Rehabilitation clinics want patients who can't walk to stand and walk with both hands free. We need a self-balancing walking exoskeleton that clinics can buy and one therapist can run.

1. Volume: 50 a year.
2. Wearers weigh up to 100 kg. Hip to knee measures 390 to 450 mm, knee height over the shoe's sole 470 to 590 mm. They keep their own shoes, up to 90 mm wide at the heel.
3. It stands up, walks, turns, side-steps and sits down without crutches. The clinics' transfer stools keep the hips at least 170 mm above the knees.
4. While rising, the wearer presses forward with 800 N below each knee and backward with 450 N on each thigh.
5. If power fails or someone presses stop, the legs hold the wearer where he is. One failed stop contact must not keep it driven.
6. The clinic's overhead tether hooks on at two points behind the shoulders, 1,800 N upward on each; its hooks are 12 mm thick. The therapist steadies the machine from behind, with up to 300 N sideways on each hand.
7. The tether's hoist is rated at 200 kg for wearer and machine together.
8. It runs on 48 V, walks for 45 minutes on a charge, and can then walk on within minutes, without tools or a charging break.
9. It passes clinic doors, 800 mm clear.
10. One therapist adjusts it to a new patient within 15 minutes. The wearer is released by hand, without tools.
11. Works cost: at most €70,000 each.
12. We build small series of medical machines. We have machining, sheet metal, welding, sewing and assembly in house, and regular suppliers for castings, forgings, mouldings, extrusions, printed parts, gears, springs and circuit boards.

---

## What balancing without crutches asks for

Wearer and machine together weigh about 180 kg, or 1.8 kN. In a step all of it stands on one foot, so each leg must place its foot flat anywhere within reach and then push the load about under the sole. That takes six driven axes a leg: hip abduction, rotation and flexion, knee, ankle pitch and ankle roll.

The hardest cases are:
- **Rising with 100 kg.** With the hips 150 mm above the knees I estimate 200 Nm at each knee.
- **Standing on one leg.** I estimate 190 Nm at hip abduction.
- **A power cut in either.** The same torques must then be held.

## Choices that shape the machine

| Choice | Taken | Rejected | What decides |
|---|---|---|---|
| Axes a leg | six | four, without hip rotation and ankle roll | a 15° side-step would stand the foot on its edge, and turning would scrub the sole |
| Rotary joints | gear and motor kits in our own housings | complete bought joint modules | cost aim: eight joints share one motor, shaft, brake and servo board |
| Knee gear | size 25, 217 Nm peak, 110 mm drum | size 32, 459 Nm, 140 mm drum | 200 Nm is enough; size 32 adds 0.87 kg of gear and bearing to each knee |
| Ankle | two screw actuators behind the calf | a size 25 drive on each axis | 250 Nm in pitch against 217, and no 110 mm drums at the foot |
| Links | milled from solid | cast | most are handed, so 50 of each a year would have to repay the tooling |

## Getting through the door

I want 50 mm a side in an 800 mm door, so 700 mm overall. With 378 mm between the hip guards for the wearer, 161 mm is left each side. Guard, link and the drive's output face take 29 mm of that. The other 132 mm can't hold a planetary gearbox for 200 Nm, which I estimate at 150 mm long without its motor. A strain wave gear with a flat frameless motor behind it puts the cover's crown 322 mm from the middle: 644 mm over both hips.

The larger abduction drives stand behind the pelvis, where their 140 mm drums add no width.

## Torque, joint by joint

| Axis | Needed | Rated / peak | Brake holds |
|---|---|---|---|
| Abduction, 160:1 | 190 Nm | 157 / 372 Nm | 2 Nm × 160 = 320 Nm |
| Rotation, 120:1 | to be measured | 87 / 217 Nm | 240 Nm |
| Hip flexion, 120:1 | to be measured | 87 / 217 Nm | 240 Nm |
| Knee, 120:1 | 200 Nm | 87 / 217 Nm | 2 Nm × 120 = 240 Nm |
| Ankle pitch | see below | 95 / 250 Nm | brakes in the screw motors |
| Ankle roll | to be measured | 38 / 100 Nm | the same |

The motor's 4.5 Nm peak times 120 is 540 Nm, so the gear sets the limit and the drive's current must be capped. At abduction I cap it at 372 Nm, inside the gear's 484. Rising and one-legged stance exceed the continuous ratings, so both must stay short.

Each rotary drive's output runs in one crossed roller bearing, 60 × 90 mm or 80 × 120 mm, which takes the leg's tilting load. At the hips, a lug on the steel bearing retainer is stopped by rubber buffers 2° beyond the working range. At the knee a steel dog does this.

## An ankle driven from the calf

Each screw motor gives 1.2 Nm on a 5 mm lead: 2π × 1.2 / 0.005 × 0.9 = 1.36 kN. The rods pull at least 111 mm from the pitch axis over its whole range, so two give 300 Nm. I rate them at 250 Nm. That carries the full 1.8 kN about 0.14 m ahead of the ankle. Working against each other, the same two rods roll the foot.

Both ankle axes cross at the wearer's ankle. Each has two tapered roller bearings on a steel pin. Four 5 kN force sensors between sole and foot plate show where the load stands. The sole reaches 190 mm behind the ankle, under a wearer who is rising. The heel cup takes a 100 mm shoe.

## Legs that fit the next patient

The thigh telescopes from 380 to 460 mm. The shank gives knee heights of 457 to 607 mm. Self-locking screws set the lengths, then four M8 screws press each telescope into one corner of its guide and take out the play. A bare sliding fit would rattle at every step.

The shin bars swing open on a pin, and the body, thigh and foot straps part at release buckles.

## Materials and processes at 50 a year

| Family | Material | Process | What it asks of the shape |
|---|---|---|---|
| Links, housings, foot plates | 7075-T6 | milled; large housings bored on the lathe | rounded pocket corners |
| Hip retainers, yokes, ankle pins, rotor shafts | 42CrMo4 | turned or milled | grooves and flats open to the tool |
| Joint, thigh and calf covers | PA12 | sintered, painted | 2.5 mm walls, screw wells |
| Back shell | ABS | vacuum formed | 3° draft |
| Battery tray, slider plates | 5052-H32 | laser cut; tray folded | one thickness |
| Length nuts, thrust plates | phosphor bronze | turned, milled | through bores |
| Rods, shank spindles | stainless 303 | turned | bar sizes |
| Harness | fabric | cut, sewn | flat patterns |

The cost aim decides the covers. There are twenty nylon shapes, none needed more than 200 times a year, so I buy no moulds for them.

## Power, stop and cables

The 450 Wh pack is a drawer with two quarter-turn latches. It plugs in as it slides home, and a second pack charges meanwhile on a bench charger, still to be chosen. I estimate 4 A a leg for walking, up to 1.5 A a leg for brakes and logic, and 20 W for the computer: 450 Wh / 548 W gives 49 minutes.

Brakes, gate drivers and leg logic have their own supply line. Either of the stop button's two contacts cuts it and drops a contactor, so the spring brakes close even while the motors generate.

One trunk a leg carries 48 V, that line and the data bus from board to board. It is held on each side of every joint, with slack loops between.

## Building and servicing

1. Build each rotary drive on the bench.
2. Bolt the abduction drives under the pelvis frame, then add arms, rotation drives and hip brackets.
3. Hang the thighs, then the shanks.
4. Join the feet through the yokes, bolt on the ankle actuators, and fit and lock the rods.
5. Fit the back plate, electronics and harnesses, then covers and straps.

A rotary drive's cover comes off with three screws and bares its servo board; at hip abduction the pelvis shell comes off first. The stator comes out with the end shield.

## Check against the brief

| Need | Verdict |
|---|---|
| 1 Volume | met: no process needs a larger series |
| 2 Wearer | lengths and shoe met: 380–460 mm, 457–607 mm, 100 mm; 100 kg missed: a wearer who hangs in the harness overstresses the upper shank |
| 3 Movements | to be tested; 200 Nm of 217 at the knee |
| 4 Knee and thigh supports | to be tested |
| 5 Holding and stop | two independent contacts: met; holding to be tested; locked legs can't balance, so how a stop in mid-step leaves him upright is still to be worked out, and trials need the tether on |
| 6 Tether and handles | hook size met: 16 mm hole; strength to be tested: anchor eye 1,800 N / (14 × 8 mm) = 16 MPa, handle at most 83 MPa if one end takes 300 N at 285 mm, handle screws and back plate not yet worked out |
| 7 Hoist | not shown yet: design mass 80 kg; my sum of the pieces is nearer 87 kg, which makes 187 of 200 kg with the wearer, and the stronger leg comes on top; to be weighed with it |
| 8 Energy | tool-free battery change met; 45 minutes to be tested |
| 9 Door | met standing: 644 mm; sway while walking through to be tested |
| 10 Adjustment | release by hand met; time to be tested: 16 clamp screws, up to 80 turns a shank, six screws for each cuff that has to move, and keying in and confirming the lengths and cuff height |
| 11 Cost | not costed; served by the shared drive parts, uncast links and sintered covers |
| 12 Making | met: machining, sheet metal, sewing and assembly in house; printed parts, gears and boards from regular suppliers; still to be asked: whether the moulding supplier also vacuum-forms the back shell, or a new one is needed |

Weak spots, with what must change before release and any trial with a wearer where someone could be hurt; the model still lacks the stronger leg, the cover at the hip and sensors for leg lengths and cuff height:
- An ordinary chair, with the thighs level, needs about 250 Nm a knee for a 100 kg wearer. It can't lift him from one. Nor can gear or brake hold him that low, so the computer ends sitting down at 150 mm above the knees, 20 mm below what the lowest transfer stool gives, and stands him up again if no seat has met him. That rise takes 200 Nm of the gear's 217 and is to be tested with a 100 kg dummy.
- The 378 mm between the hip guards is fixed. Broader wearers don't fit. The brief gives no hip breadth, so the clinics must be asked for it; a larger one takes longer abduction arms.
- The upper shank has the least margin: an estimated 175 MPa a step against the 185 I allow in fatigue. If the wearer hangs wholly in the harness it sees about 300, so the lengths must let him stand on his feet. A wrong setting mustn't break a leg, and that is missed: the most stressed section needs 300 / 185 = 1.6 times its section modulus, which costs mass and room beside the calf. The whole leg must then be tested under that load, as the 300 is an estimate and the other links carry it too. What each of them sees, and where the upper shank can grow, is still to be worked out.
- A leg swung inward touches the other at 8.6° of its 10°. The ankle strap touches the shank at 13° of 18° roll, and the thigh buckle meets the belt 7° before full flexion, sooner with the cuff screwed on higher for a short wearer. A leg that catches can throw him, so the computer stops each movement short of contact in every pose, for the leg lengths and cuff height that are set; the therapist keys these in, and it won't start without them, nor before he has confirmed them on the display against the scales and the cuff; a slip that he misses can still let a leg catch, so sensors must read the settings themselves and block the start if they differ from what he keyed in; side-steps may get shorter, and a short wearer's rise within these limits is to be tested.
- At full abduction 8.5 mm remains between hip bracket and belt, and 6 mm between hip guard and belt, less than a finger needs. The gap must be covered so that no finger gets in, and that is missed. A fixed guard would be hit as the leg swings out, so the cover must fold into those 6 mm and close the gap again as the leg comes back; its cut and its fastening are still to be worked out.

design.py (build123d, millimetres) builds the pieces and their assembly, and ends with product, the parts list, where each made piece names the folder of its shop programs. Its other words: bodies: what moves as one, the first standing still; joins: how the copies of a body hold; joints: a tree, each at 0 in the pose drawn; stops: copies that meet at the end of a range; loops: pins that close a linkage; couples: gears, screws, belts and cables; cables: drawn only; order: each copy with the way it comes from, and how far; show: about six seconds of the product at work; carries: the load of its use; yearly: how many are made in a year; spec: the ratings, loads, sizes and flows of such a product; drives: what moves each axis; tools: tool points with their payload; balances: it walks, flies, swims or balances; harnesses: wires and cables with their ends, holds and runs, cut to length. Part 1 of 7:

FILE: design.py
"""Self-balancing walking exoskeleton: twelve driven axes, two telescopic legs, a back unit and the wearer's harness."""
import math
from collections import defaultdict, namedtuple
from contextlib import contextmanager

from build123d import *


# ---- Skeleton. Pieces are drawn for the left leg: x outward, y backward, z up.
ANKLE_X, ANKLE_Z = 122, 165            # where both ankle axes cross
KNEE_X, HIP_X = 211, 218               # output faces of the knee and hip housings
SHANK, SHANK_LIMITS = 425, (325, 475)
THIGH, THIGH_LIMITS = 440, (380, 460)
SHANK_LEAN, HIP_FLEXION = 6, 12        # standing pose
KNEE_FLEXION = SHANK_LEAN + HIP_FLEXION
TOE_OUT, OBLIQUE = 8, 40               # pitch axis to knee axis; oblique axis to sole
ABDUCTION_X = 89
ROTATION_X, ROTATION_Y, ROTATION_Z = 233, 135, 66
ABDUCTION_RANGE, ROTATION_RANGE, FLEXION_RANGE = (-10, 17), (-10, 20), (-15, 115)
KNEE_RANGE, PITCH_RANGE, OBLIQUE_RANGE = (0, 110), (-9, 16), (-18, 18)
OVERTRAVEL, ANKLE_OVERTRAVEL = 2, 1    # hard stops lie this far beyond the working ranges
# It sits down on a raised transfer stool, and rises from it, with the hip axis 150 or more above the knee axis: with a wearer
# of 100 kg each knee then carries 200 Nm at most, against the gear's 217 and the brake's 240

# ---- Fits and fasteners
PILOT_PLAY, SLIDE_PLAY, LEAD_IN, WALL = 0.04, 0.1, 0.5, 2.5
SHAFT_GRIP, SEAT_GRIP = 0.01, 0.01     # bearing seats: k5 on the shaft, M7 in aluminium
CENTRING_PLAY = 0.01                   # H6/h5, where a strain wave gear is centred
DOWEL_SLIP = 0.03                      # a pair of dowels is fast in one piece; the other's holes are reamed this much larger
PITCH = {2.5: 0.45, 3: 0.5, 4: 0.7, 5: 0.8, 6: 1, 8: 1.25, 10: 1.5, 12: 1.75, 16: 1.5}
TAP_DRILL = {2.5: 2.05, 3: 2.5, 4: 3.3, 5: 4.2, 6: 5, 8: 6.8, 10: 8.5, 12: 10.2, 16: 14.5}
CLEARANCE = {2.5: 2.9, 3: 3.4, 4: 4.5, 5: 5.5, 6: 6.6, 8: 9, 10: 11}
CAP_HEAD = {2.5: 4.5, 3: 5.5, 4: 7, 5: 8.5, 6: 10, 8: 13, 10: 16}
LARGE_WASHER = {4: (4.3, 12, 1), 5: (5.3, 15, 1.2)}     # ISO 7093
INSERT = (4.6, 5.7)                    # heat-set, M3
HEX_KEY = {2.5: 2, 3: 2.5, 4: 3, 5: 4, 6: 5, 8: 6, 10: 8}

# ---- Rotary drives: z runs from the housing's output face to the cover, the lug points to -y
Gear = namedtuple("Gear", "size radius lug lug_width lug_holes lug_rows dowel bearing link_circle bolt "
                          "boss boss_circle cup spigot spline spline_width spline_z spline_circle spline_bolt")
SMALL = Gear(25, 55, 58, 64, 21, (18, 43), 5, (60, 90, 13), 48, 6, 40, 30, 62, 67, 85, 10, 36, 75, 4)    # CSG-25, RB6013
LARGE = Gear(32, 70, 73, 90, 32, (24, 66), 6, (80, 120, 16), 64, 8, 52, 40, 82, 90, 110, 14, 43, 100, 5)  # CSG-32, RB8016
BEARING_Z, RETAINER, SLEEVE_WALL, SEAL_WALL = -1, 5, 4, 5
CLAMP_GAP, RETAINER_PLACES = 0.15, 20                # the retainer bears on the ring first; its screws, at 4.5 kN each, hold it with 49 kN
LINK_Z, LINK_PLATE, FLANGE_NOSE = -6, 12, 2          # face and thickness of the driven link; pilot inside it
LINK_BACK = LINK_Z - LINK_PLATE
RING_CRUSH = 0.02                                    # each seal sleeve is ground to its own bearing and link, this much proud
HIP_PLATE = 22                                       # the hip bracket's roof carries the stance load in torsion
RIB_END, RIB_SLOPE, BRACKET_BACK = -34, 35, 69       # the rib behind the hip drive
FLANK_Z, FLANK_END, ROOF_FLAT = 50, 100, -26         # the bracket leans away from the belt, and its roof keeps a finger's room to the back shell
DRUM_SEAMS, SEAM, LUG_NOTCH = (22, 56), 0.4, 4       # the small housing's three rings, the step between them, and the outer one's narrower lug
# A hip's stop is a lug on the steel retainer. It runs in a closed groove of the link and meets a rubber buffer at each square end
STOP_DEPTH, STOP_LUG, STOP_CORNER = 7.5, 11, 2.6     # of the groove; half the lug's angle; the groove's corners
STOP_WAY, STOP_BUFFER, BUFFER_TURN = (3.5, 1.5), 2, 1.5     # room inside and outside the lug; the buffer, and its angle when squeezed
# the motor stack is common to both sizes, and is measured from the back of the circular spline
MOTOR_D, MOTOR_LENGTH, MOTOR_FLANGE, MOTOR_CUP_D = 85, 29, 4, 112
STATOR_Z, ROTOR_Z, ROTOR_BORE, ROTOR_D = (5, 28), (10, 24), 40, 59
STACK_Z, SKIRT_D = (10, 23), 88                      # the stator is bonded into the end shield's skirt, and comes out with it
FRONT_BEARING, FRONT_BEARING_Z = (17, 26, 5), 1.2    # 6803; each ring lies between a shoulder and a snap ring, as the gear's thrust reverses
SNAP_RING, SNAP_GROOVE = (1.75, 1.2), (0.5, 1.3)     # SB 26 and SW 17: wall and thickness; depth and width of their grooves
SNAP_LAND, ROTOR_COLLAR = 1, 1                       # beyond the bore's groove; under the rotor
BORE_GROOVE, SHAFT_GROOVE = FRONT_BEARING[1] + 2 * SNAP_GROOVE[0], FRONT_BEARING[0] - 2 * SNAP_GROOVE[0]
BORE_RING_Z, SHAFT_RING_Z = FRONT_BEARING_Z + FRONT_BEARING[2], FRONT_BEARING_Z - SNAP_RING[1]
REAR_BEARING, REAR_BEARING_Z = (15, 24, 5), 24.2     # 6802; its outer ring floats on a wave washer
WAVE_WASHER, SHIELD_NOSE, ROD_BUSH = 0.8, 25, 5
FRONT_SEAT = FRONT_BEARING[1] - SEAT_GRIP
WAVE_SEAT, BRAKE_SEAT, SHAFT_BORE, SHAFT_FLAT, ENCODER_ROD = 14, 12, 6, 1, 5
SHIELD_D, SHIELD_Z, SHIELD_CIRCLE = 103, 33, 94
BRAKE_D, BRAKE_Z, BRAKE_CIRCLE, BRAKE_HUB_Z = 58, (30.7, 42.7), 50, (32, 36)
BRAKE_BORE, RING_SCREW_Z = 23, 38.5                  # the brake lifts off over the encoder ring, whose set screw is then free
SHAFT_END, MAGNET_Z = 41, 44                         # the output's magnet stands clear of the steel shaft
RING_D, RING_Z, BOARD_Z, BOARD = 22, (44, 46.5), 48.5, 1.6
SERVO_RADIUS, SERVO_TONGUE, SERVO_SHOULDER = 40, 25, -4
SERVO_HOLES = [(-21, -34), (21, -34), (0, 36)]
LEAD_HOLE = (30, -24)                                # the stator's leads pass the end shield here
COVER_HOLES, COVER_SEAT = [(-47, 0), (47, 0), (0, 47)], 38
COVER_CROWN, COVER_TAIL, COVER_SKIRT = 58, 94, 11.5
TRUNK_PLUGS, MOTOR_PADS, BRAKE_PLUG = (-8.75, 8.75), [(33, y) for y in (12, 6, 0)], -32
SOCKET_PEG, PEG_PAIR = 3.2, (-2.35, 2.35)            # Micro-Fit socket: its pegs from the board's edge; those of the 8-way one
TRUNK_D, THIN_CABLE_D = 6.6, 4                       # bores that grip the cables

# ---- Back unit, from the middle of the hip axis
ARM_PLATE = 22
ARM_Y = ROTATION_Y + SMALL.lug + ARM_PLATE           # back of the abduction arm
ABDUCTION_Y = ARM_Y - LINK_Z
FRAME_Z, FRAME_BACK, FRAME_NECK = (LARGE.lug, 95), 307, 70
UPRIGHT_Y, UPRIGHT_Z, UPRIGHT_HALF, UPRIGHT_SKIN = (114, 138), (50, 467), 125, 4
UPRIGHT_BOLTS = [(x, 84) for x in (-54, -18, 18, 54)]
HANDLE_X, HANDLE_Z, HANDLE_REACH, HANDLE_D, HANDLE_BEND = 96, (270, 440), (285, 190), 22, 45
ANCHOR_X, ANCHOR_BOLTS, ANCHOR_PLATE = 55, (435, 455), 8
VEST_BOLTS = [(x, z) for x in (-86, 86) for z in (225, 300)] + [(-40, 64), (40, 64)]     # above them the vest leans with the wearer
VEST_SENSOR, VEST_SENSOR_Z, VEST_WINDOW = (24, 9), 440, 17     # side and height; half of its window in the upright
SHELL_BOLTS = [(129, 180), (129, 380)]
SHELL_BACK, SHELL_FRONT, SHELL_KNEE, SHELL_EDGE = 345, 122.5, 280, 18
SHELL_SLOPE, SHELL_DRAFT = 30, 3
PELVIS_SHELL_BOLTS = [(-30, 84), (30, 84)]
# The battery is a drawer, changed between sessions without tools: the door is its front, and it plugs into a dock as it slides home
BATTERY, TRAY = (132, 138, 140), 2
BATTERY_Y, BATTERY_Z = SHELL_BACK - BATTERY[1], FRAME_Z[1] + TRAY
LEDGE, CLAMP_HEIGHT, CLAMP_HOLES = (6, 9), 14, [(-16, 11), (16, 11)]     # beside the dock, the pack's ledge slides under a clamp
DOCK_X, DOCK_TOP, DOCK_PIN, DOCK_PIN_Z = 34, 36, (6, 14), (14, 27)
BATTERY_BOLTS, TRAY_BOLTS = [(side * DOCK_X + x, BATTERY_Y - y) for side in (-1, 1) for x, y in CLAMP_HOLES], [(-14, 296), (14, 296)]
DOOR, DOOR_Z, DOOR_SHEET, DOOR_LAP, DOOR_RAIL = (194, 160), 168, 3, 5, 8
LATCH_X, LATCH_BARREL, LATCH_CAM, GRIP_BOLTS = 79, 10, (-12.1, -10.1), [(-56, DOOR_Z), (56, DOOR_Z)]
POWER_BOARD, POWER_AT, POWER_Y = (150, 112), (0, 300), 138
POWER_PLUGS = {"battery": (-59, -36), "left leg": (-31, -46), "right leg": (-4, -46), "resistor": (22, -46), "computer": (44, -46),
               "stop": (-36, 46), "keypad": (-16, 46), "controller": (50, 48), "switch": (4, 46), "charger": (-55, 46), "vest": (24, 50)}
POWER_HOLES = [(x, y) for x in (-66, 66) for y in (-48, 48)]
LEG_FUSES = [(POWER_PLUGS[leg][0] + 1, -31.5) for leg in ("left leg", "right leg")]
POWER_BORES = [*((2.4, *at) for at in LEG_FUSES), *((4.4, POWER_PLUGS["battery"][0] + x, POWER_PLUGS["battery"][1]) for x in (0, 14))]
COMPUTER, COMPUTER_Z = (110, 30, 90), 160
COMPUTER_HOLES = [(x, z) for x in (-61, 61) for z in (-32, 32)]
RESISTOR_Z, RESISTOR_HOLES = 402, [(-20, -11), (20, 11)]
KEYPAD_UP, STOP_UP = 75, 150                         # along the shell's slope
PANEL_X, PANEL_THREAD, PANEL_DEPTH = 71, 16, 22      # main switch and charge socket, beside the keypad

# ---- Thigh: the member from the hip axis, the slider from the knee axis
HEAD = 14
HEAD_TOP = SMALL.lug + HEAD
SLIDER_X, SLIDER_Y, SLIDER_TOP, SLIDER_WALL = (-11, 63), (-32, 33), 280, 6
MEMBER_X, MEMBER_BACK, MEMBER_END, MEMBER_NECK = (-24, 62), 39, 284, 98
LEAD_X, KNOB_Z, KNOB_D, BEVEL_BOX = 31, -70, 42, 20   # the knob turns the length screw
NUT_X, NUT_WALL, NUT_HOLES = LEAD_X + HIP_X - KNEE_X, 12, (-12, 12)
JACK_FLANGE, JACK_BOSS, JACK_COLLAR = (18.5, 5), (22, 20), (18, -13.5, -10.5)     # half length, thickness; d, depth; d, from, to
JACK_BOLTS = [(-15, 0), (15, 0)]
THIGH_STOP = (4, 274)                                # screw in the slider's back
LID, LID_PLAY = 4, 0.2
LID_Y = SLIDER_Y[0] - LID_PLAY - LID
LID_BOLTS = [(x, z) for x in (-21, 59) for z in (-112, -145, -170, -205, -222, -242, -264, -277)]
FACE_PLATE, FACE_TOP, FACE_BOLTS = 2, 240, [(-7.5, 195), (59.5, 125), (59.5, 230)]
TIE_BAR_BOLTS, TIE_AT = [(4, 97), (10, 87), (41, 87), (47, 97)], (25.5, 110)
THIGH_SCALE = (9, 110)
THIGH_COVER, THIGH_COVER_TOP, THIGH_COVER_FRONT = (86, 290), -31, -64
THIGH_COVER_BOLTS = [(68, z) for z in (-120, -205, -255)]
CROSS_Z, GUARD_TOP, GUARD_GAP, GUARD_FACE, GUARD_WAY = 82, 94, 8.5, 11, 20    # the trunk crosses the thigh, then the joint's inner face
GUARD_BOLTS = [(-6, 84), (6, 84)]
HIP_GUARD_Z, HIP_GUARD_SLOPE, HIP_GUARD_BOLTS = (16, 24, 44), 25, [(-18, 33), (58, 33)]     # its seat, its ramp and its top
DOG, DOG_Z, DOG_BOLT = 16, (45.5, 76), (-10.5, 65)
# Once a length is set, four screws clamp the telescope into one corner of its guide, as it is drawn
CLAMP_SCREW, THRUST_SCREW, CLAMP_WASHER, GUIDE_PLAY = 8, 12, (8.4, 23, 4), 0.2     # DIN 6340 washer
CLAMP_TURNS = 16                                     # until a screw is out of its thread
THIGH_CLAMPS, THIGH_THRUSTS, CLAMP_BOSS = [(29, 190), (29, 246)], [(26, -188), (26, -272)], 14     # on the slider's back; on the member's side
SHANK_CLAMP_Z, SHANK_CLAMP_X, SLEEVE_CLAMP_Y = (202, 255), 77, (19, -19)
SHANK_THRUSTS, SLEEVE_THRUSTS = [(SHANK_CLAMP_X, z) for z in SHANK_CLAMP_Z], list(zip(SLEEVE_CLAMP_Y, SHANK_CLAMP_Z))
SCALE_STEP = 10

# ---- Shank: the upper member from the knee axis, the lower from the ankle
TONGUE_X, TONGUE_HALF, TONGUE_END = (LINK_BACK, 14), 24, 284
LOWER_X, SLEEVE_OUT, LOWER_HALF, SLEEVE_Z = (65, 87), 122, 34, (86, 265)
SLEEVE_BOLTS = [(y, z) for y in (-29, 29) for z in (100, 214, 241)]
SLEEVE_VENTS, GREASE_HOLE_Z, SLEEVE_FOOT, CRADLE_RIM = [(111, 110), (111, 183)], 100, 6, 10     # seams mark off the foot and the rim
CRADLE_R, CRADLE_BLEND, CRADLE_SWEEP = (57, 62), 3, (165, 293)     # the link wraps the knee's drum, from the front to behind the tongue
Plunger = namedtuple("Plunger", "pin lift thread barrel knob")
GATE_LOCK = Plunger(10, 12, 17.5, 22, 28)
GATE_THREAD = 16                                     # M16 x 1.5
# a spindle in the sleeve sets the shank's length and carries its load
SPINDLE_X, SPINDLE_D, SPINDLE_JOURNAL, SPINDLE_COLLAR, SLEEVE_ROOF = 111.5, 10, 8, (14, 2.5), 4
SPINDLE_PLATE, SPINDLE_BOLTS, SPINDLE_HEAD = 7, (-19, 19), (14, 14)     # the head: across flats, height
SHANK_NUT, SHANK_NUT_Z, SHANK_STOP = (20, 14, 7), -225, -220           # the nut: d, depth in the tongue, reach past the spindle
POST_X, POST_Y, POST_Z = (-4, 38), (-56, -36), (-208, -51)
POST_BOLTS = [(-46, z) for z in (-70, -121, -139)]
BAR_Z, BAR_Y, BAR_X, BAR = (-110, -84), -131, (-121, 32), 14
SHIN_BOLTS, SHIN_FRONT = [(-93, -97), (-115, -97)], -92
# the shin bar is a gate: it swings out on a pin when its lock is pulled down
HINGE_X, GATE_LOCK_X, HINGE_Y, HINGE_PIN, GATE_EYE = 9.5, 31.5, -73, (10, 50), 10
FORK_Z, FORK_FRONT, FORK_OUT, FORK_WALL, GATE_SLACK = (-128, -76), -85, 43, 3, 0.2
GATE_RANGE = (-round(math.degrees(GATE_SLACK / (HINGE_X - POST_X[0])), 1),
              round(math.degrees(math.acos((POST_X[0] + FORK_WALL + GATE_EYE - HINGE_X) / (GATE_LOCK_X - HINGE_X))), 1))
CALF_ARM_Z, CALF_BOLT_Z, CALF_DOWEL_Z, CALF_DOWEL = (110, 170), (130, 150), (116, 164), 5
CALF_ARM_BOLTS, CALF_BOLTS = ([(u, z) for z in CALF_BOLT_Z] for u in (47, 58))
CALF_ARM_DOWELS, CALF_DOWELS = ([(bolts[0][0], z) for z in CALF_DOWEL_Z] for bolts in (CALF_ARM_BOLTS, CALF_BOLTS))

# ---- Ankle actuators, in the frame of the pitch axis
CALF_Y, CALF_Z, CALF_HALF = (82, 90), (-16, 170), 45
SCREW_X, SCREW_Y, SCREW_LEAD, SCREW_END = 26, 134, 5, -24
RAIL, RAIL_PITCH, CARRIAGE, CARRIAGE_HOLES = (12, 8, 160), 25, (27, 13, 34.7), (20, 15)   # MGN12
RAIL_Y, RAIL_Z = CALF_Y[1] - 1, -9                   # each rail lies against the inner edge of a groove
RAIL_HOLES = [17.5 + RAIL_PITCH * k for k in range(6)]
BRIDGE_Y, BRIDGE_PLATE, BRIDGE_HALF, BRIDGE_WALL, CARRIAGE_Z = RAIL_Y + CARRIAGE[1], 7, 22, 14, (19, 55)
BALL_NUT, BALL_NUT_CIRCLE, BALL_NUT_FLANGE = 24, 32, 8
BLOCK_Y, BLOCK_Z, BLOCK_BORE = (109.5, 160), (85, 96), 32
BLOCK_LEGS, BLOCK_LEG_TOP = {-46: 10, 0: 22, 46: 10}, 121       # place and width
BLOCK_BOLTS, BLOCK_DOWELS = [(x, z) for x in BLOCK_LEGS for z in (91, 115)], [(x, 103) for x in BLOCK_LEGS if x]
ANKLE_FLANGE, MOTOR_SQUARE, ANKLE_MOTOR_D, ANKLE_MOTOR_TOP = 48, 40, 47, 170
ROD_LENGTH, ROD_END, BALL_HALF, PIVOT_Y = 147, 36, 9, 117
ROD_NECK, ROD_STUB, ROD_RELIEF, ROD_FLATS = 8, 21, (6.4, 2.5), (8, 14)     # a jam nut locks each eye at any angle
ROD_X = SCREW_X + BRIDGE_HALF + BALL_HALF
ANKLE_BOARDS, BOARD_SHEET, STANDOFF, STANDOFF_D = [(12, 30), (12, 116)], 1.5, 12, 4.2
BOARD_PLATE_BOLTS, BOARD_POST_Z = [(-14, 90), (14, 90)], -8
CALF_COVER_Y, CALF_COVER_Z, CALF_COVER_HALF, CALF_SEAM = (CALF_Y[0] - WALL, 182), (-27, 260), 75, -25.5
CALF_CHEEK, CUFF_CLEARANCE = 36, 1.5                 # depth of the pod's trough; its gap with the shortest shank and the knee fully bent
CALF_COVER_BOLTS, TRUNK_INLET, TRUNK_TIE, LEAD_TIE = [(38, -2), (38, 70)], (40, 160), (-62, 82), -42

# ---- Ankle: x along the pitch axis, y down the oblique axis
YOKE_SIDE, YOKE_BACK, YOKE_ARM, YOKE_HALF, YOKE_CORNER, YOKE_TAIL, PIN_HEAD = 66, 126, 20, 20, 36, 44, (33, 2.5)
StopPin = namedtuple("StopPin", "d length radius proud")
PITCH_STOP, OBLIQUE_STOP = StopPin(12, 30, 50, 13.5), StopPin(8, 24, 35, 10)     # each runs in a closed groove
TAPER_BEARING, BEARING_SPAN, SPACER, SPACER_D = (25, 47, 15), 40, 2, 32     # 32005
TAPER_SEAT = TAPER_BEARING[1] - 2 * SEAT_GRIP
DRUM_D, DRUM_X, DRUM_NOSE, DRUM_CIRCLE, ANKLE_CAP = 71, (82, 120), 52, 59, 11
HEEL_FACE = YOKE_BACK + SPACER
HEEL_PIVOT, HEEL_CAP_HOLES = (156, -8), [(-32, -21), (32, -21)]

# ---- Foot, from the floor under the ankle
TREAD, SOLE_TOP, PLATE_Z, FOOT_HALF, TOE, TOE_LIP = 4, 12, (15, 33), 64, -258, (3, 5, -170)     # the lip: wall, height, end
HEEL, SOLE_HEEL = 160, 190                                    # the sole reaches behind the centre of mass of a seated wearer
HEEL_HALF, CUP_HALF, CUP_WALL, CUP_RIM = ROD_X - BALL_HALF, 60, 10, 58     # the cup takes a shoe 100 wide
SENSOR_D, SENSOR_Z = 26, (11, 27)
SENSORS = [(-36, -190), (36, -190), (-30, 135), (30, 135)]
GASKET, GASKET_EDGE = 4, (2, 7)                               # its free thickness, and its edges from the foot plate's
HEEL_BOLTS = [(-54, 38), (54, 38), (-38, 95), (38, 95)]      # the front pair stands where the cup's wall thickens
FOOT_BOARD, FOOT_BOARD_AT, FOOT_BOARD_HOLES = (40, 76), (0, -62, 25), [(0, -16), (0, 16)]
FOOT_CABLE, FOOT_GROMMET, SENSOR_PLUG, FOOT_BOARD_PEG = (48, 61), 12, 12, (0, FOOT_BOARD[1] / 2 - SOCKET_PEG)
PLUG_SQUEEZE = 1.6                     # a rubber plug is so much thicker than its hole
INSTEP_ANCHOR, INSTEP_TILT = (-112, 24), 20
ANKLE_ANCHOR, ANKLE_TILT = (-8, 48), 34
CUP_MOUTH, CUP_EAR = -34, 75           # an ear on each side of the cup takes the ankle strap's full width

# ---- Hand controller
REMOTE_ROWS = [(-17, -85, 8), (17, -85, 8), (17, -22, 8), (21, -16, 8), (21, 20, 13), (-21, 20, 13), (-21, -16, 8), (-17, -22, 8)]
REMOTE_HALF, REMOTE_Z, REMOTE_ROUND = 12, 218, 32
KEY_STEM, KEY_TRAVEL, KEY_SUNK, GROMMET_D = (3.5, 7), 0.3, 0.8, 7     # a flat face can't press a sunk key
REMOTE_BOARD, REMOTE_BOARD_Y, REMOTE_BOLTS, REMOTE_KEYS = (26, 72), -23, [(0, -16), (0, -44)], [(0, 2), (0, -30)]

# ---- Harness. A loop lists corners (u, v, radius); a band lies on it from an offset outward,
# its edges are rows (distance along the loop, low, high) and its holes (distance, height, screw size).
Band = namedtuple("Band", "loop offset thickness edges holes", defaults=[()])
VEST, VEST_Y, TAPE = 4, UPRIGHT_Y[0] - 4, 0.8
# A strap runs on a loop from one distance to another. An end may turn back round a buckle's bar, and is then sewn shut
# or pressed onto hook tape at the length that the wearer needs. Every buckle with a pull tab comes apart.
WEB, THIN_WEB, FINE_WEB = 2, 1.5, 1                  # webbing's thickness; short eyes are folded from the thinner kinds
Strap = namedtuple("Strap", "loop start end width turns holes thickness", defaults=[(), WEB])
SEWN, BUCKLE_SPAN, FRAME_SPAN, BUCKLE_CAP = "sewn", 40, 15, 6     # from bar to bar; height
# An end that holds on the machine is wrapped round a flat bar, outward or inward, and sewn back on itself
Wrap = namedtuple("Wrap", "side bar lap plies", defaults=[1])     # the bar's thickness, the sewn length, the plies under the bar
STRAP_BAR, STRAP_BOLTS, WRAP_RAMP, LAP_GAP = (46, 12, 4), (-13, 13), 16, 0.15
BUCKLE_BAR, BAR_LIFT = 4.5, 1.2                      # a bar, and its middle over that of the buckle's frame
WAIST_HALF, WAIST_FRONT, WAIST_ROUND = 172, -177, 130
WAIST = ((60, VEST_Y), (WAIST_HALF, VEST_Y, 90), (WAIST_HALF, WAIST_FRONT, WAIST_ROUND),
         (-WAIST_HALF, WAIST_FRONT, WAIST_ROUND), (-WAIST_HALF, VEST_Y, 90), (-60, VEST_Y))
NAVEL = 476.5
BELT_WING, BELT_BUCKLE = Band(WAIST, -4, 4, ((0, 56, 196), (254, 56, 196))), 238     # the buckles lie ahead of the hip drum
BELT = Band(WAIST, -4, 4, ((260, 57, 197), (330, 58, 198), (455, 47, 229), (498, 47, 229), (623, 58, 198), (953, 56, 196)))
BELT_ANCHOR, WEBBING_Z = Strap(WAIST, 48, BELT_BUCKLE, 40, (None, SEWN)), (105, 163)
BELT_WEBBING = Strap(WAIST, BELT_BUCKLE + BUCKLE_SPAN, 763, 40, (347, None))
BELT_HOOKS = Band(WAIST, WEB, WEB, ((285, -20, 20), (347, -20, 20)))
FLANK_PAD, FLANK_PAD_Z = Band(WAIST, -14, 10, ((110, -45, 45), (240, -45, 45))), 102     # over the iliac crest, beside the hip bracket
BELT_PANEL = Band(WAIST, 2, 2, ((NAVEL - 66, 84, 194), (NAVEL + 66, 84, 194)))
BELT_BADGE = Band(WAIST, 4, 1.5, ((NAVEL - 88, 128, 150), (NAVEL + 88, 128, 150)))
CHEST_Y, CHEST_Z = -132, 376
CHEST_HALF, CHEST_EYE = 161, 23
CHEST = ((CHEST_HALF, CHEST_Y - WEB), (-CHEST_HALF, CHEST_Y - WEB))
CHEST_ANCHOR = Strap(CHEST, 0, CHEST_EYE, 20, (None, SEWN), thickness=THIN_WEB)
CHEST_STRAP = Strap(CHEST, CHEST_EYE + BUCKLE_SPAN, 2 * CHEST_HALF - CHEST_EYE - FRAME_SPAN, 20, (SEWN, 186))
CHEST_HOOKS = Band(CHEST, WEB, WEB, ((130, -10, 10), (276, -10, 10)))
SHOULDER = ((VEST_Y, 278), (VEST_Y, 240, 22), (-50, 240, 60), (CHEST_Y, 335, 60), (CHEST_Y, 430, 90),
            (-66, 532, 70), (VEST_Y, 532, 70), (VEST_Y, 425))
SHOULDER_STRAP = Band(SHOULDER, -3, 3, ((0, 96, 122), (40, 98, 124), (190, 152, 174), (275, 150, 172), (335, 116, 170),
                                        (395, 106, 164), (505, 82, 132), (590, 66, 118), (770, 42, 96)))
SHOULDER_PAD = Band(SHOULDER, -13, 10, ((290, 143, 169), (335, 118, 168), (395, 108, 162), (505, 84, 130), (590, 68, 116), (710, 52, 101)))
SHOULDER_WEBBING = Band(SHOULDER, 0, 2, ((285, 149, 169), (362, 141, 161), (445, 103, 123)))
SHOULDER_KEEPER = Band(SHOULDER, 0, 2, ((484, 88, 136), (502, 84, 131)))
# The thigh's shell is a J: its inner side is webbing, so the cuff opens with the strap, for thighs of 500 to 620 round
CUFF_INNER, CUFF_BACK, CUFF_FRONT, CUFF_HEEL = -204, 88, -82, 84
THIGH_LOOP = ((CUFF_INNER, -2), (CUFF_INNER, CUFF_BACK, CUFF_HEEL), (MEMBER_X[0], CUFF_BACK, 70), (MEMBER_X[0], CUFF_FRONT, 48),
              (CUFF_INNER + 40, CUFF_FRONT, 45), (CUFF_INNER, CUFF_FRONT + 40, 30), (CUFF_INNER, CUFF_BACK, CUFF_HEEL), (-100, CUFF_BACK))
THIGH_STRAP_Z, CUFF_PITCH = -232.5, 56     # for a short wearer the cuff is screwed on one row higher
CUFF_SCREWS, CUFF_TIP, CUFF_SLOT = (286, 308), 100, (6, 44)     # distances along the shell; the slot that leaves a bar at its tip
THIGH_SLOT = (CUFF_TIP + STRAP_BAR[1] + CUFF_SLOT[0] / 2, *CUFF_SLOT)
THIGH_SHELL = Band(THIGH_LOOP, -4, 4, ((CUFF_TIP, -30, 30), (CUFF_TIP + 14, -42, 42), (322, -42, 42)),
                   [(s, row * CUFF_PITCH / 2, 4) for s in CUFF_SCREWS for row in (-1, 0, 1)])
THIGH_LINER = Band(THIGH_LOOP, -12, 8, ((0, -46, 46), (272, -46, 46)))
THIGH_PAD = Band(THIGH_LOOP, -14, 10, ((316, -42, 92), (370, -55, 78), (438, -58, 72), (447, -54, 68), (452, -44, 58)))
THIGH_STIFFENER = Band(THIGH_LOOP, -4, 4, ((338, -31, 77), (375, -36, 64), (428, -40, 54), (436, -36, 50), (440, -28, 42)))
THIGH_PIPING = Band(THIGH_LOOP, 0, 2, ((338, 71, 77), (375, 58, 64), (428, 48, 54), (433, 45, 51.5), (434, 21, 51), (436, 21, 50), (440, 21, 42)))
THIGH_BUCKLE, THIGH_ROUND = 542, 586.7                        # once round
THIGH_STRAP = Strap(THIGH_LOOP, 278, THIGH_BUCKLE - BUCKLE_SPAN, 40, (None, 402), [(s, 0) for s in CUFF_SCREWS])
THIGH_ANCHOR = Strap(THIGH_LOOP, THIGH_BUCKLE, THIGH_ROUND + CUFF_TIP + STRAP_BAR[1] / 2, 40, (SEWN, Wrap(-1, THIGH_SHELL.thickness, 60)))
THIGH_HOOKS = Band(THIGH_LOOP, WEB, WEB, ((360, -20, 20), (492, -20, 20)))
THIGH_TAIL = Band(((12, -74), (-44, -88, 60), (-118, -88)), 0, 3, ((0, -20, 20), (130, -20, 20)))
SHIN_X, SHIN_ROUND = (-34, -174), 46
SHIN_LOOP = ((SHIN_X[0], 0), (SHIN_X[0], SHIN_FRONT, SHIN_ROUND), (SHIN_X[1], SHIN_FRONT, SHIN_ROUND), (SHIN_X[1], 66, 55), (SHIN_X[0], 66, 68),
             (SHIN_X[0], SHIN_FRONT, SHIN_ROUND), (SHIN_X[1], SHIN_FRONT))
SHIN_BLOCK_AT, SHIN_BLOCK_BOLTS = (sum(SHIN_X) / 2, SHIN_BOLTS[0][1]), [(x, z) for x in (-23, 23) for z in (-19, 11)]
SHIN_HOLES = [(SHIN_X[0] - x - SHIN_FRONT - SHIN_ROUND * (2 - math.pi / 2), z, size)
              for size, bolts in ((5, SHIN_BOLTS), (3, [(SHIN_BLOCK_AT[0] + x, SHIN_BLOCK_AT[1] + z) for x, z in SHIN_BLOCK_BOLTS])) for x, z in bolts]
SHIN_SHELL = Band(SHIN_LOOP, -4, 4, ((40, -172, -52), (54, -186, -40), (142, -192, -38), (221, -186, -40), (235, -172, -52)), SHIN_HOLES)
SHIN_PAD = Band(SHIN_LOOP, -14, 10, ((30, -180, -34), (142, -196, -30), (205, -190, -30), (238.6, -160, -8), (280, -125, -4), (292, -105, -20)))
SHIN_FRAME, CALF_ROUND, SHIN_STRAP_Z = 74, 503.7, (-62, -162)
SHIN_HOOKS = Strap(SHIN_LOOP, SHIN_FRAME, 230, 38, (SEWN, None))
SHIN_STRAP = Strap(SHIN_LOOP, 114, CALF_ROUND + SHIN_FRAME - FRAME_SPAN, 38, (None, SEWN))
# where a strap starts off its loop: (offset, from, to) of its ramp
RAMPS = {THIGH_STRAP[:3]: (-6, 325, 335), SHIN_STRAP[:3]: (WEB, 242, 270)}
POST_STRAP = Band(((POST_X[1], POST_Y[1] - 1), (POST_X[1], POST_Y[0], 2), (-26, POST_Y[0])), 0, 2, ((0, -12, 12), (80, -12, 12)))
INSTEP = ((-FOOT_HALF, -8), (-FOOT_HALF, 42, 30), (-36, 95, 40), (36, 95, 40), (FOOT_HALF, 42, 30), (FOOT_HALF, -8))
INSTEP_LENGTH, ANKLE_LENGTH, INSTEP_BUCKLE, ANKLE_BUCKLE = 281.6, 380.5, 48, 82
INSTEP_BARS, ANKLE_BARS = ((s, length - s) for s, length in ((8, INSTEP_LENGTH), (20, ANKLE_LENGTH)))
FOOT_WRAP = Wrap(1, STRAP_BAR[2], 75)                # the short anchors are closed loops, with both plies under the bar
INSTEP_TAPE = Strap(INSTEP, INSTEP_BARS[0], INSTEP_BUCKLE, 50, (Wrap(1, STRAP_BAR[2], 11, 2), SEWN), thickness=FINE_WEB)
INSTEP_STRAP = Strap(INSTEP, INSTEP_BUCKLE + BUCKLE_SPAN, INSTEP_BARS[1], 50, (172, FOOT_WRAP))
INSTEP_HOOKS = Band(INSTEP, WEB, WEB, ((98, -25, 25), (182, -25, 25)))
INSTEP_TAIL = Band(((-10, 101), (39.6, 101, 46), (66, 51, 14), (96, 44)), 0, 2, ((0, -22, 22), (126, -22, 22)))
ANKLE_LOOP = ((-CUP_HALF, -8), (-CUP_HALF, 142, 46), (CUP_HALF, 142, 46), (CUP_HALF, -8))
ANKLE_TAPE = Strap(ANKLE_LOOP, ANKLE_BARS[0], ANKLE_BUCKLE, 50, (Wrap(1, STRAP_BAR[2], 33, 2), SEWN), thickness=THIN_WEB)
ANKLE_STRAP = Strap(ANKLE_LOOP, ANKLE_BUCKLE + BUCKLE_SPAN, ANKLE_BARS[1], 50, (240, FOOT_WRAP))
ANKLE_HOOKS = Band(ANKLE_LOOP, WEB, WEB, ((132, -25, 25), (250, -25, 25)))
ANKLE_PAD = Band(ANKLE_LOOP, -4, 4, ((126, -28, 55), (142, -32, 70), (238, -32, 70), (254, -28, 55)))
ANKLE_TAIL = Band(((-10, 148), (38.2, 148, 52), (66, 114.9, 14), (112, 104)), 0, 2, ((0, -20, 20), (130, -20, 20)))
# the controller stands in an elastic loop on the belt while no hand holds it
HOLSTER_HALF = REMOTE_ROWS[1][0]
HOLSTER = Band(((0, REMOTE_HALF), (HOLSTER_HALF, REMOTE_HALF, 5), (HOLSTER_HALF, -REMOTE_HALF, 5), (-HOLSTER_HALF, -REMOTE_HALF, 5),
                (-HOLSTER_HALF, REMOTE_HALF, 5), (0, REMOTE_HALF)), -0.2, 2, ((0, -62, -40), (107, -62, -40)))

X, Y, Z = Vector(1, 0, 0), Vector(0, 1, 0), Vector(0, 0, 1)
CUT, COMMON = Mode.SUBTRACT, Mode.INTERSECT
STANDING = (Align.CENTER, Align.CENTER, Align.MIN)


# ======================================================================== features

def circle_of(diameter, count, start=0.0):
    """Points of a bolt circle."""
    turns = [math.radians(start + 360 * k / count) for k in range(count)]
    return [(diameter / 2 * math.cos(a), diameter / 2 * math.sin(a)) for a in turns]


def on_x(x, points):
    return [Vector(x, y, z) for y, z in points]


def on_y(y, points):
    return [Vector(x, y, z) for x, z in points]


def on_z(z, points):
    return [Vector(x, y, z) for x, y in points]


def rounding(before, corner, after):
    """Start, middle and end of the arc at a corner (u, v, radius), and its turn to the left in radians."""
    a, b, c = (Vector(p[0], p[1]) for p in (before, corner, after))
    radius = corner[2] if len(corner) > 2 else 0
    into, out = (b - a).normalized(), (c - b).normalized()
    turn = math.atan2(into.cross(out).Z, into.dot(out))
    leg = radius * math.tan(abs(turn) / 2)
    middle = b + (out - into).normalized() * (radius / math.cos(turn / 2) - radius) if radius else b
    return b - into * leg, middle, b + out * leg, turn


def outline(corners):
    """A face through corners (u, v) or (u, v, radius)."""
    corners = list(corners)
    if sum(a[0] * b[1] - a[1] * b[0] for a, b in zip(corners, corners[1:] + corners[:1])) < 0:
        corners.reverse()
    arcs = [rounding(corners[k - 1], c, corners[(k + 1) % len(corners)]) for k, c in enumerate(corners)]
    edges = []
    for (start, middle, end, _), following in zip(arcs, arcs[1:] + arcs[:1]):
        if (end - start).length > 1e-6:
            edges.append(Edge.make_three_point_arc(start, middle, end))
        if (following[0] - end).length > 1e-6:
            edges.append(Edge.make_line(end, following[0]))
    return Face(Wire(edges))


def rect(u0, u1, v0, v1, radius=0):
    return outline([(u0, v0, radius), (u1, v0, radius), (u1, v1, radius), (u0, v1, radius)])


def disc(diameter, u=0, v=0):
    return Face(Wire.make_circle(diameter / 2, Plane((u, v, 0))))


def eye(radius, corners, centre=(0, 0)):
    """A round end whose two tangents run on, anticlockwise, through the corners."""
    middle = Vector(*centre)
    angles = []
    for corner, side in ((corners[0], -1), (corners[-1], 1)):
        way = Vector(corner[0], corner[1]) - middle
        angles.append(math.atan2(way.Y, way.X) + side * math.acos(radius / way.length))
    sweep = (angles[0] - angles[1]) % math.tau
    reach = radius / math.cos(sweep / 6)
    round_end = [angles[1] + sweep * k / 6 for k in (1, 3, 5)]
    return outline([*corners, *((middle.X + reach * math.cos(a), middle.Y + reach * math.sin(a), radius) for a in round_end)])


def arc_slot(radius, width, start, end):
    """A groove about the origin between two angles."""
    at = lambda r, a: Vector(r, 0).rotate(Axis.Z, a)
    tip = lambda a, side: Vector(radius, side * width / 2).rotate(Axis.Z, a)
    low, high, middle = radius - width / 2, radius + width / 2, (start + end) / 2
    arcs = [(at(high, start), at(high, middle), at(high, end)), (at(high, end), tip(end, 1), at(low, end)),
            (at(low, end), at(low, middle), at(low, start)), (at(low, start), tip(start, -1), at(high, start))]
    return Face(Wire([Edge.make_three_point_arc(*a) for a in arcs]))


def sector(inner, outer, start, end, radius):
    """A part of a ring about the origin, with radial ends and rounded corners."""
    low, high = ([Vector(r, 0).rotate(Axis.Z, a) for a in (start, (start + end) / 2, end)] for r in (inner, outer))
    face = Face(Wire([Edge.make_three_point_arc(*high), Edge.make_line(high[2], low[2]),
                      Edge.make_three_point_arc(*low[::-1]), Edge.make_line(low[0], high[0])]))
    return face.fillet_2d(radius, face.vertices())


def extrude_x(sketch, x0, x1, mode=Mode.ADD):
    """Extrudes a sketch in (y, z)."""
    return extrude(Plane.YZ.offset(x0) * sketch, x1 - x0, dir=X, mode=mode)


def extrude_y(sketch, y0, y1, mode=Mode.ADD):
    """Extrudes a sketch in (x, z)."""
    return extrude(Plane.XZ.offset(-y0) * sketch, y1 - y0, dir=Y, mode=mode)


def extrude_z(sketch, z0, z1, mode=Mode.ADD):
    return extrude(Plane.XY.offset(z0) * sketch, z1 - z0, dir=Z, mode=mode)


def revolve_z(profile, mode=Mode.ADD):
    """Revolves corners (r, z) or (r, z, radius)."""
    return revolve(Plane.XZ * outline(profile), Axis.Z, mode=mode)


def bevelled(profile):
    """A turned profile (diameter, z) or (diameter, z, chamfer) as corners (r, z)."""
    points, corners = [Vector(p[0] / 2, p[1]) for p in profile], []
    for k, (point, row) in enumerate(zip(points, profile)):
        near = (points[k - 1], points[(k + 1) % len(points)])
        corners += [point + (n - point).normalized() * row[2] for n in near] if len(row) > 2 else [point]
    return [(c.X, c.Y) for c in corners]


def ring(bore, outside, z0, z1, mode=Mode.ADD):
    return revolve_z(bevelled([(bore, z0), (outside, z0), (outside, z1), (bore, z1)]), mode)


def sink(points, way, profile):
    """Cuts a hole of the profile (diameter, depth) along way at each point."""
    corners = [(0, profile[0][1]), *((d / 2, z) for d, z in profile), (0, profile[-1][1])]
    tool = Solid.revolve(Plane.XZ * outline(corners), 360, Axis.Z)
    with Locations(*[Plane(p, z_dir=way) for p in points]):
        add(tool, mode=CUT)


def drilled(points, way, diameter, depth):
    sink(points, way, [(diameter, 0), (diameter, depth)])


def bored(points, way, diameter, depth):
    """A seat with a lead-in."""
    sink(points, way, [(diameter + 2 * LEAD_IN, 0), (diameter, LEAD_IN), (diameter, depth)])


def tapped(points, way, size, depth):
    """A blind thread, drilled three pitches deeper."""
    sink(points, way, [(size, 0), (size, depth), (TAP_DRILL[size], depth), (TAP_DRILL[size], depth + 3 * PITCH[size])])


def counterbored(points, way, size, seat, depth, room=1):
    sink(points, way, [(CAP_HEAD[size] + room, 0), (CAP_HEAD[size] + room, seat), (CLEARANCE[size], seat), (CLEARANCE[size], depth)])


def countersunk(points, way, size, depth):
    """For an ISO 10642 head."""
    head = 2.24 * size
    sink(points, way, [(head, 0), (CLEARANCE[size], (head - CLEARANCE[size]) / 2), (CLEARANCE[size], depth)])


def rim(part, way):
    """The outer edges of the face that lies furthest along way."""
    flat = part.faces().filter_by(Axis((0, 0, 0), way))
    return flat.sort_by(Axis((0, 0, 0), way))[-1].outer_wire().edges()


def is_sharp(edge, part):
    a, b = (face.normal_at(edge @ 0.5) for face in part.faces() if edge in face.edges())
    return a.get_angle(b) > 5


def pebble(plane, sketch, near, far, near_edge, far_edge):
    """A cover's body: an outline between two offsets of a plane, with its edges rounded."""
    with BuildPart() as p:
        extrude(plane.offset(near) * sketch, far - near, dir=plane.z_dir)
        for way, radius in ((-plane.z_dir, near_edge), (plane.z_dir, far_edge)):
            if radius:
                fillet(rim(p, way), radius)
    return p.part


def mirrored(piece):
    with BuildPart() as p:
        add(piece)
        mirror(about=Plane.YZ, mode=Mode.REPLACE)
    return p.part


def stretches(loop):
    """The straights and arcs of a loop: (distance to its start, length, start, heading, curvature)."""
    rows, at, run = [], Vector(*loop[0]), 0.0
    for before, corner, after in zip(loop, loop[1:], loop[2:]):
        start, _, end, turn = rounding(before, corner, after)
        heading, straight = (Vector(*corner[:2]) - at).normalized(), (start - at).length
        rows += [(run, straight, at, heading, 0), (run + straight, abs(turn) * corner[2], start, heading, math.copysign(1 / corner[2], turn))]
        at, run = end, run + straight + abs(turn) * corner[2]
    last = Vector(*loop[-1]) - at
    return rows + [(run, last.length, at, last.normalized(), 0)]

def on_loop(loop, distance, offset=0.0, z=0.0):
    """The plane that touches a loop there: x along the loop, z outward."""
    run, _, start, heading, bend = [s for s in stretches(loop) if s[0] <= max(distance, 0)][-1]
    if bend:
        turned = heading.rotate(Axis.Z, math.degrees((distance - run) * bend))
        start, heading = start + Z.cross(heading - turned) / bend, turned
    else:
        start = start + heading * (distance - run)
    return Plane(start + Z.cross(heading) * offset + Z * z, heading, Z.cross(heading))


def spot(loop, distance, offset, *radius, ahead=0):
    seat = on_loop(loop, distance, offset)
    return (*tuple(seat.origin + seat.x_dir * ahead)[:2], *radius)


def beside(loop, start, end, offset):
    """The corners of a line that runs beside a loop from one distance to another."""
    corners = []
    for run, length, _, _, bend in stretches(loop):
        a, b = max(run, min(start, end) + 0.5), min(run + length, max(start, end) - 0.5)
        if bend and b > a + 1:
            radius = abs(1 / bend - offset)
            corners.append(spot(loop, a, offset, radius, ahead=radius * math.tan(abs(bend) * (b - a) / 2)))
    return corners if start < end else corners[::-1]


def wrapped_end(loop, at, way, wrap, offset, thickness):
    """The corners of a strap's end that goes round a flat bar, whose middle lies at this distance."""
    level = offset + wrap.side * wrap.plies * (thickness + LAP_GAP)
    crown, radius, half = level + wrap.side * (wrap.bar - LAP_GAP + 0.05), 1.5 * thickness + 0.01, STRAP_BAR[1] / 2
    foot, end = at - WRAP_RAMP * way, at - (WRAP_RAMP + wrap.lap) * way
    return [*(spot(loop, at, side, radius, ahead=(half + thickness) * way) for side in (offset, crown)),
            spot(loop, at, crown, radius, ahead=-(half + 1) * way), spot(loop, foot, level, radius, ahead=2 * way),
            *beside(loop, foot, end, level), spot(loop, end, level)]


def turned_end(loop, at, way, back, offset, thickness, lap=25):
    """The corners of a strap's end, which points this way along the loop and turns back round a bar."""
    if back is None:
        return [spot(loop, at, offset)]
    if isinstance(back, Wrap):
        return wrapped_end(loop, at, way, back, offset, thickness)
    radius, crown = 1.5 * WEB + 0.05, offset + 3 * WEB + 0.4
    span, height = FRAME_SPAN if loop is SHIN_LOOP else BUCKLE_SPAN, 1.5 * WEB + BAR_LIFT
    reach = 2 + thickness / 2 + ((on_loop(loop, at + way * span, height).origin - on_loop(loop, at, height).origin).length - span) / 2
    end, level = (at - lap * way, offset + thickness + LAP_GAP) if back == SEWN else (back, offset + 2 * WEB)
    return [*(spot(loop, at, side, radius, ahead=reach * way) for side in (offset, crown)), spot(loop, at, crown, radius, ahead=-4 * way),
            spot(loop, at - 13 * way, level, radius, ahead=2 * way), *beside(loop, at - 13 * way, end, level), spot(loop, end, level)]


def plies_at(path, seat):
    """The distances along a strap's path at which it passes a bar."""
    passes = [(run, length, (seat.origin - start).dot(heading)) for run, length, start, heading, bend in stretches(path)
              if not bend and abs(heading.dot(seat.x_dir)) > 0.999 and abs((start - seat.origin).dot(seat.z_dir)) < 10]
    return [run + along for run, length, along in passes if 0 < along < length]


def threaded(strap):
    """A strap as the band that it is when it is done up."""
    (loop, start, end, width, turns, holes, thickness), level = strap, strap.thickness / 2
    bolted = [at for at, turn in zip((start, end), turns) if isinstance(turn, Wrap) and turn.side > 0]
    lap = end - start + STRAP_BAR[1] / 2 - 1 if start in bolted else 25
    lift, foot, top = RAMPS.get(strap[:3], (0, start, start))
    ramp = [*beside(loop, start, foot - 3, level + lift), spot(loop, foot, level + lift, 4), spot(loop, top + 3, level, 4, ahead=-3)] if lift else []
    path = (*turned_end(loop, start, -1, turns[0], level + lift, thickness)[::-1], *ramp, *beside(loop, top + 3 * bool(lift), end, level),
            *turned_end(loop, end, 1, turns[1], level, thickness, lap))
    holes = [(s - start, z) for s, z in holes] + [(s, z) for at in bolted for s in plies_at(path, on_loop(loop, at)) for z in STRAP_BOLTS]
    return Band(path, -level, thickness, [(s, -width / 2, width / 2) for s in (0, sum(stretches(path)[-1][:2]))], [(s, z, 4) for s, z in holes])


def lay(band):
    """A strip of even thickness bent along its loop, then trimmed to its edges."""
    loop, offset, thickness, edges, _ = band
    first, last = edges[0][0], edges[-1][0]
    at = lambda s, out, z=0: on_loop(loop, s, out, z).origin
    sides = [Edge.make_line(at(s, offset), at(s, offset + thickness)) for s in (first, last)]
    for run, length, _, _, bend in stretches(loop):
        a, b = max(run, first), min(run + length, last)
        for out in (offset, offset + thickness) if b > a else ():
            sides.append(Edge.make_three_point_arc(at(a, out), at((a + b) / 2, out), at(b, out)) if bend else Edge.make_line(at(a, out), at(b, out)))
    plan, low, high = Face(Wire.combine(sides, 1e-4)[0]), min(e[1] for e in edges), max(e[2] for e in edges)
    narrow = [(a, b) for a, b in zip(edges, edges[1:]) if {a[1:], b[1:]} != {(low, high)}]
    if all((at(a[0], 0) - at(b[0], 0)).length > b[0] - a[0] - 1e-6 for a, b in narrow):       # it narrows on straights only
        extrude_z(plan, low, high)
        for (s, *near), (end, *far) in narrow:
            seat = on_loop(loop, s, offset)
            for u, v, past in zip(near, far, (low - 1, high + 1)):
                extrude(seat * outline([(0, u), (end - s, v), (end - s, past), (0, past)]).mirror(Plane.XZ), thickness, dir=seat.z_dir, mode=CUT)
        return
    extrude_z(plan, low - 1, high + 1)
    rows = []
    for a, b in zip(edges, edges[1:]):
        count = math.ceil((b[0] - a[0]) / 10)
        rows += [[u + (v - u) * k / count for u, v in zip(a, b)] for k in range(count)]
    rows = [[first - 0.02, *edges[0][1:]], *rows[1:], [last + 0.02, *edges[-1][1:]]]
    near, far = offset - 3, offset + thickness + 3
    frames = [Wire.make_polygon([at(s, near, lo), at(s, far, lo), at(s, far, hi), at(s, near, hi)]) for s, lo, hi in rows]
    return add(Solid.make_loft(frames, ruled=True), mode=COMMON)


# ======================================================================== rotary drive

def motor_z(gear):
    return gear.spline_z + gear.spline_width


def bearing_top(gear):
    return BEARING_Z + gear.bearing[2]


def stop_lug(gear):
    """Its inner and outer radius."""
    return gear.bearing[0] / 2 + SLEEVE_WALL + SEAL_WALL + LEAD_IN, gear.radius - STOP_WAY[1] - 2


def stop_track(gear):
    return stop_lug(gear)[0] - STOP_WAY[0], stop_lug(gear)[1] + STOP_WAY[1]


def stop_ends(swing):
    reach = STOP_LUG + OVERTRAVEL + BUFFER_TURN
    return swing[0] - 90 - reach, swing[1] - 90 + reach


def retainer_holes(gear):
    """The stop lug takes the first place, so the retainer goes on one way only."""
    return circle_of(gear.bearing[1] + 8, RETAINER_PLACES, -90)[1:]


def spline_holes(gear):
    return circle_of(gear.spline_circle, 16, 11.25)


def link_holes(gear):
    return circle_of(gear.link_circle, 8, 22.5)


def lug_holes(gear):
    """Across and along the lug."""
    return [(side * gear.lug_holes, z) for side in (-1, 1) for z in gear.lug_rows]


def lug_dowels(gear):
    return [(side * gear.lug_holes, sum(gear.lug_rows) / 2) for side in (-1, 1)]


def output_seat(gear, drive, thickness, swing=None):
    """In a driven link: pilot, bolt circle and dowel for the drive that stands at this place, and the groove of its stop lug."""
    plane = Plane(drive)
    at = lambda z, points: [plane.from_local_coords(p) for p in on_z(z, points)]
    bored(at(LINK_Z, [(0, 0)]), -plane.z_dir, gear.bearing[0], FLANGE_NOSE)
    countersunk(at(LINK_Z - thickness, link_holes(gear)), plane.z_dir, gear.bolt, thickness)
    drilled(at(LINK_Z - FLANGE_NOSE, [(0, gear.link_circle / 2)]), -plane.z_dir, gear.dowel, 4.5)
    if swing:
        groove = sector(*stop_track(gear), *stop_ends(swing), STOP_CORNER)
        extrude(plane.offset(LINK_Z) * groove, STOP_DEPTH, dir=-plane.z_dir, mode=CUT)


def housing_bores(gear):
    """The seats of bearing, circular spline and motor."""
    length = motor_z(gear) + MOTOR_LENGTH
    bored([(0, 0, 0)], Z, gear.bearing[1], bearing_top(gear))
    drilled([(0, 0, 0)], Z, gear.spigot, length)
    drilled([(0, 0, 0)], Z, gear.bearing[1] - 10, bearing_top(gear) + 3)      # clears the inner ring
    if gear is LARGE:
        bored([(0, 0, length)], -Z, MOTOR_CUP_D, MOTOR_LENGTH + 1)
        drilled([(0, 0, length)], -Z, gear.spline, length - gear.spline_z)
    else:
        bored([(0, 0, length)], -Z, SKIRT_D, MOTOR_LENGTH - STACK_Z[0] + 1)
        drilled([(0, 0, length)], -Z, gear.spline, length - gear.spline_z)


def make_housing_blank(gear, diameter):
    """The housing as it leaves the lathe, with a collar for the mill's vise."""
    length = motor_z(gear) + MOTOR_LENGTH
    with BuildPart() as p:
        ring(0, diameter, 0, length)
        ring(MOTOR_CUP_D + 2 * LEAD_IN, 2 * gear.radius - 4, length, length + 9)
        housing_bores(gear)
    return p.part


def make_drive_housing(gear):
    length, half, (first, second) = motor_z(gear) + MOTOR_LENGTH, gear.lug_width / 2, DRUM_SEAMS
    rings = [(0, first, SEAM, SEAM), (first, second, 0, 0), (second, length, SEAM, LUG_NOTCH)] if gear is SMALL else [(0, length, 0, 0)]
    with BuildPart() as p:
        for start, end, step, notch in rings:
            with BuildSketch(Plane.XY.offset(start)) as section:
                Circle(gear.radius - step)
                add(rect(notch - half, half - notch, -gear.lug, 0))
                fillet(section.vertices().filter_by(lambda v: -gear.lug + 1 < v.Y < -1), 12)
            extrude(amount=end - start)
        housing_bores(gear)
        drilled(on_z(0, spline_holes(gear)), Z, gear.spline_bolt, gear.spline_z)
        drilled(on_z(0, spline_holes(gear)), Z, CLEARANCE[gear.spline_bolt], gear.spline_z - 3 * gear.spline_bolt)
        if gear is SMALL:
            tapped(on_z(length, circle_of(SHIELD_CIRCLE, 4, 45)), -Z, 3, 8)
        tapped(on_z(0, retainer_holes(gear)), Z, 4, 9)
        tapped(on_y(-gear.lug, lug_holes(gear)), Y, 8, 14)
        drilled(on_y(-gear.lug, lug_dowels(gear)), Y, gear.dowel, 7)
    return p.part


def make_output_flange(gear):
    seat, nose, top = gear.bearing[0], LINK_Z - FLANGE_NOSE, bearing_top(gear)
    with BuildPart() as p:
        revolve_z(bevelled([(0, nose), (seat - PILOT_PLAY, nose, LEAD_IN), (seat - PILOT_PLAY, LINK_Z),
                            (seat + SHAFT_GRIP, LINK_Z + 1), (seat + SHAFT_GRIP, top),
                            (seat + 6, top), (seat + 6, top + 2.5, LEAD_IN), (gear.boss, top + 2.5, LEAD_IN), (gear.boss, top), (0, top)]))
        tapped(on_z(nose, link_holes(gear)), Z, gear.bolt, 12)
        tapped(on_z(top, circle_of(gear.boss_circle, 8)), -Z, gear.bolt, 2 * gear.bolt)
        drilled([(0, gear.link_circle / 2, nose)], Z, gear.dowel, 8)
        drilled([(0, 0, top)], -Z, ENCODER_ROD + 0.1, 10)
    return p.part


def make_seal_sleeve(gear, grinding_stock=0.0):
    """Clamps the inner ring; the lip seal runs on it."""
    bore, outside, top = gear.bearing[0] + PILOT_PLAY, gear.bearing[0] + 2 * SLEEVE_WALL, BEARING_Z + RING_CRUSH + grinding_stock
    with BuildPart() as p:
        revolve_z(bevelled([(bore, LINK_Z), (outside, LINK_Z, LEAD_IN), (outside, top), (bore, top, LEAD_IN + grinding_stock)]))
    return p.part


def make_retainer_blank(gear, ridge=True):
    """The retainer as it leaves the lathe; the stop lug is milled out of its ridge."""
    seal, seat, outside = gear.bearing[0] + 2 * (SLEEVE_WALL + SEAL_WALL), gear.bearing[1], 2 * gear.radius
    with BuildPart() as p:
        revolve_z(bevelled([(seal, -RETAINER, LEAD_IN), (outside, -RETAINER, LEAD_IN), (outside, -CLAMP_GAP, LEAD_IN),
                            (seat, -CLAMP_GAP, 0.3), (seat, BEARING_Z), (seal, BEARING_Z)]))
        if ridge:
            ring(*(2 * r for r in stop_lug(gear)), LINK_Z - STOP_DEPTH + 0.5, -RETAINER)
    return p.part
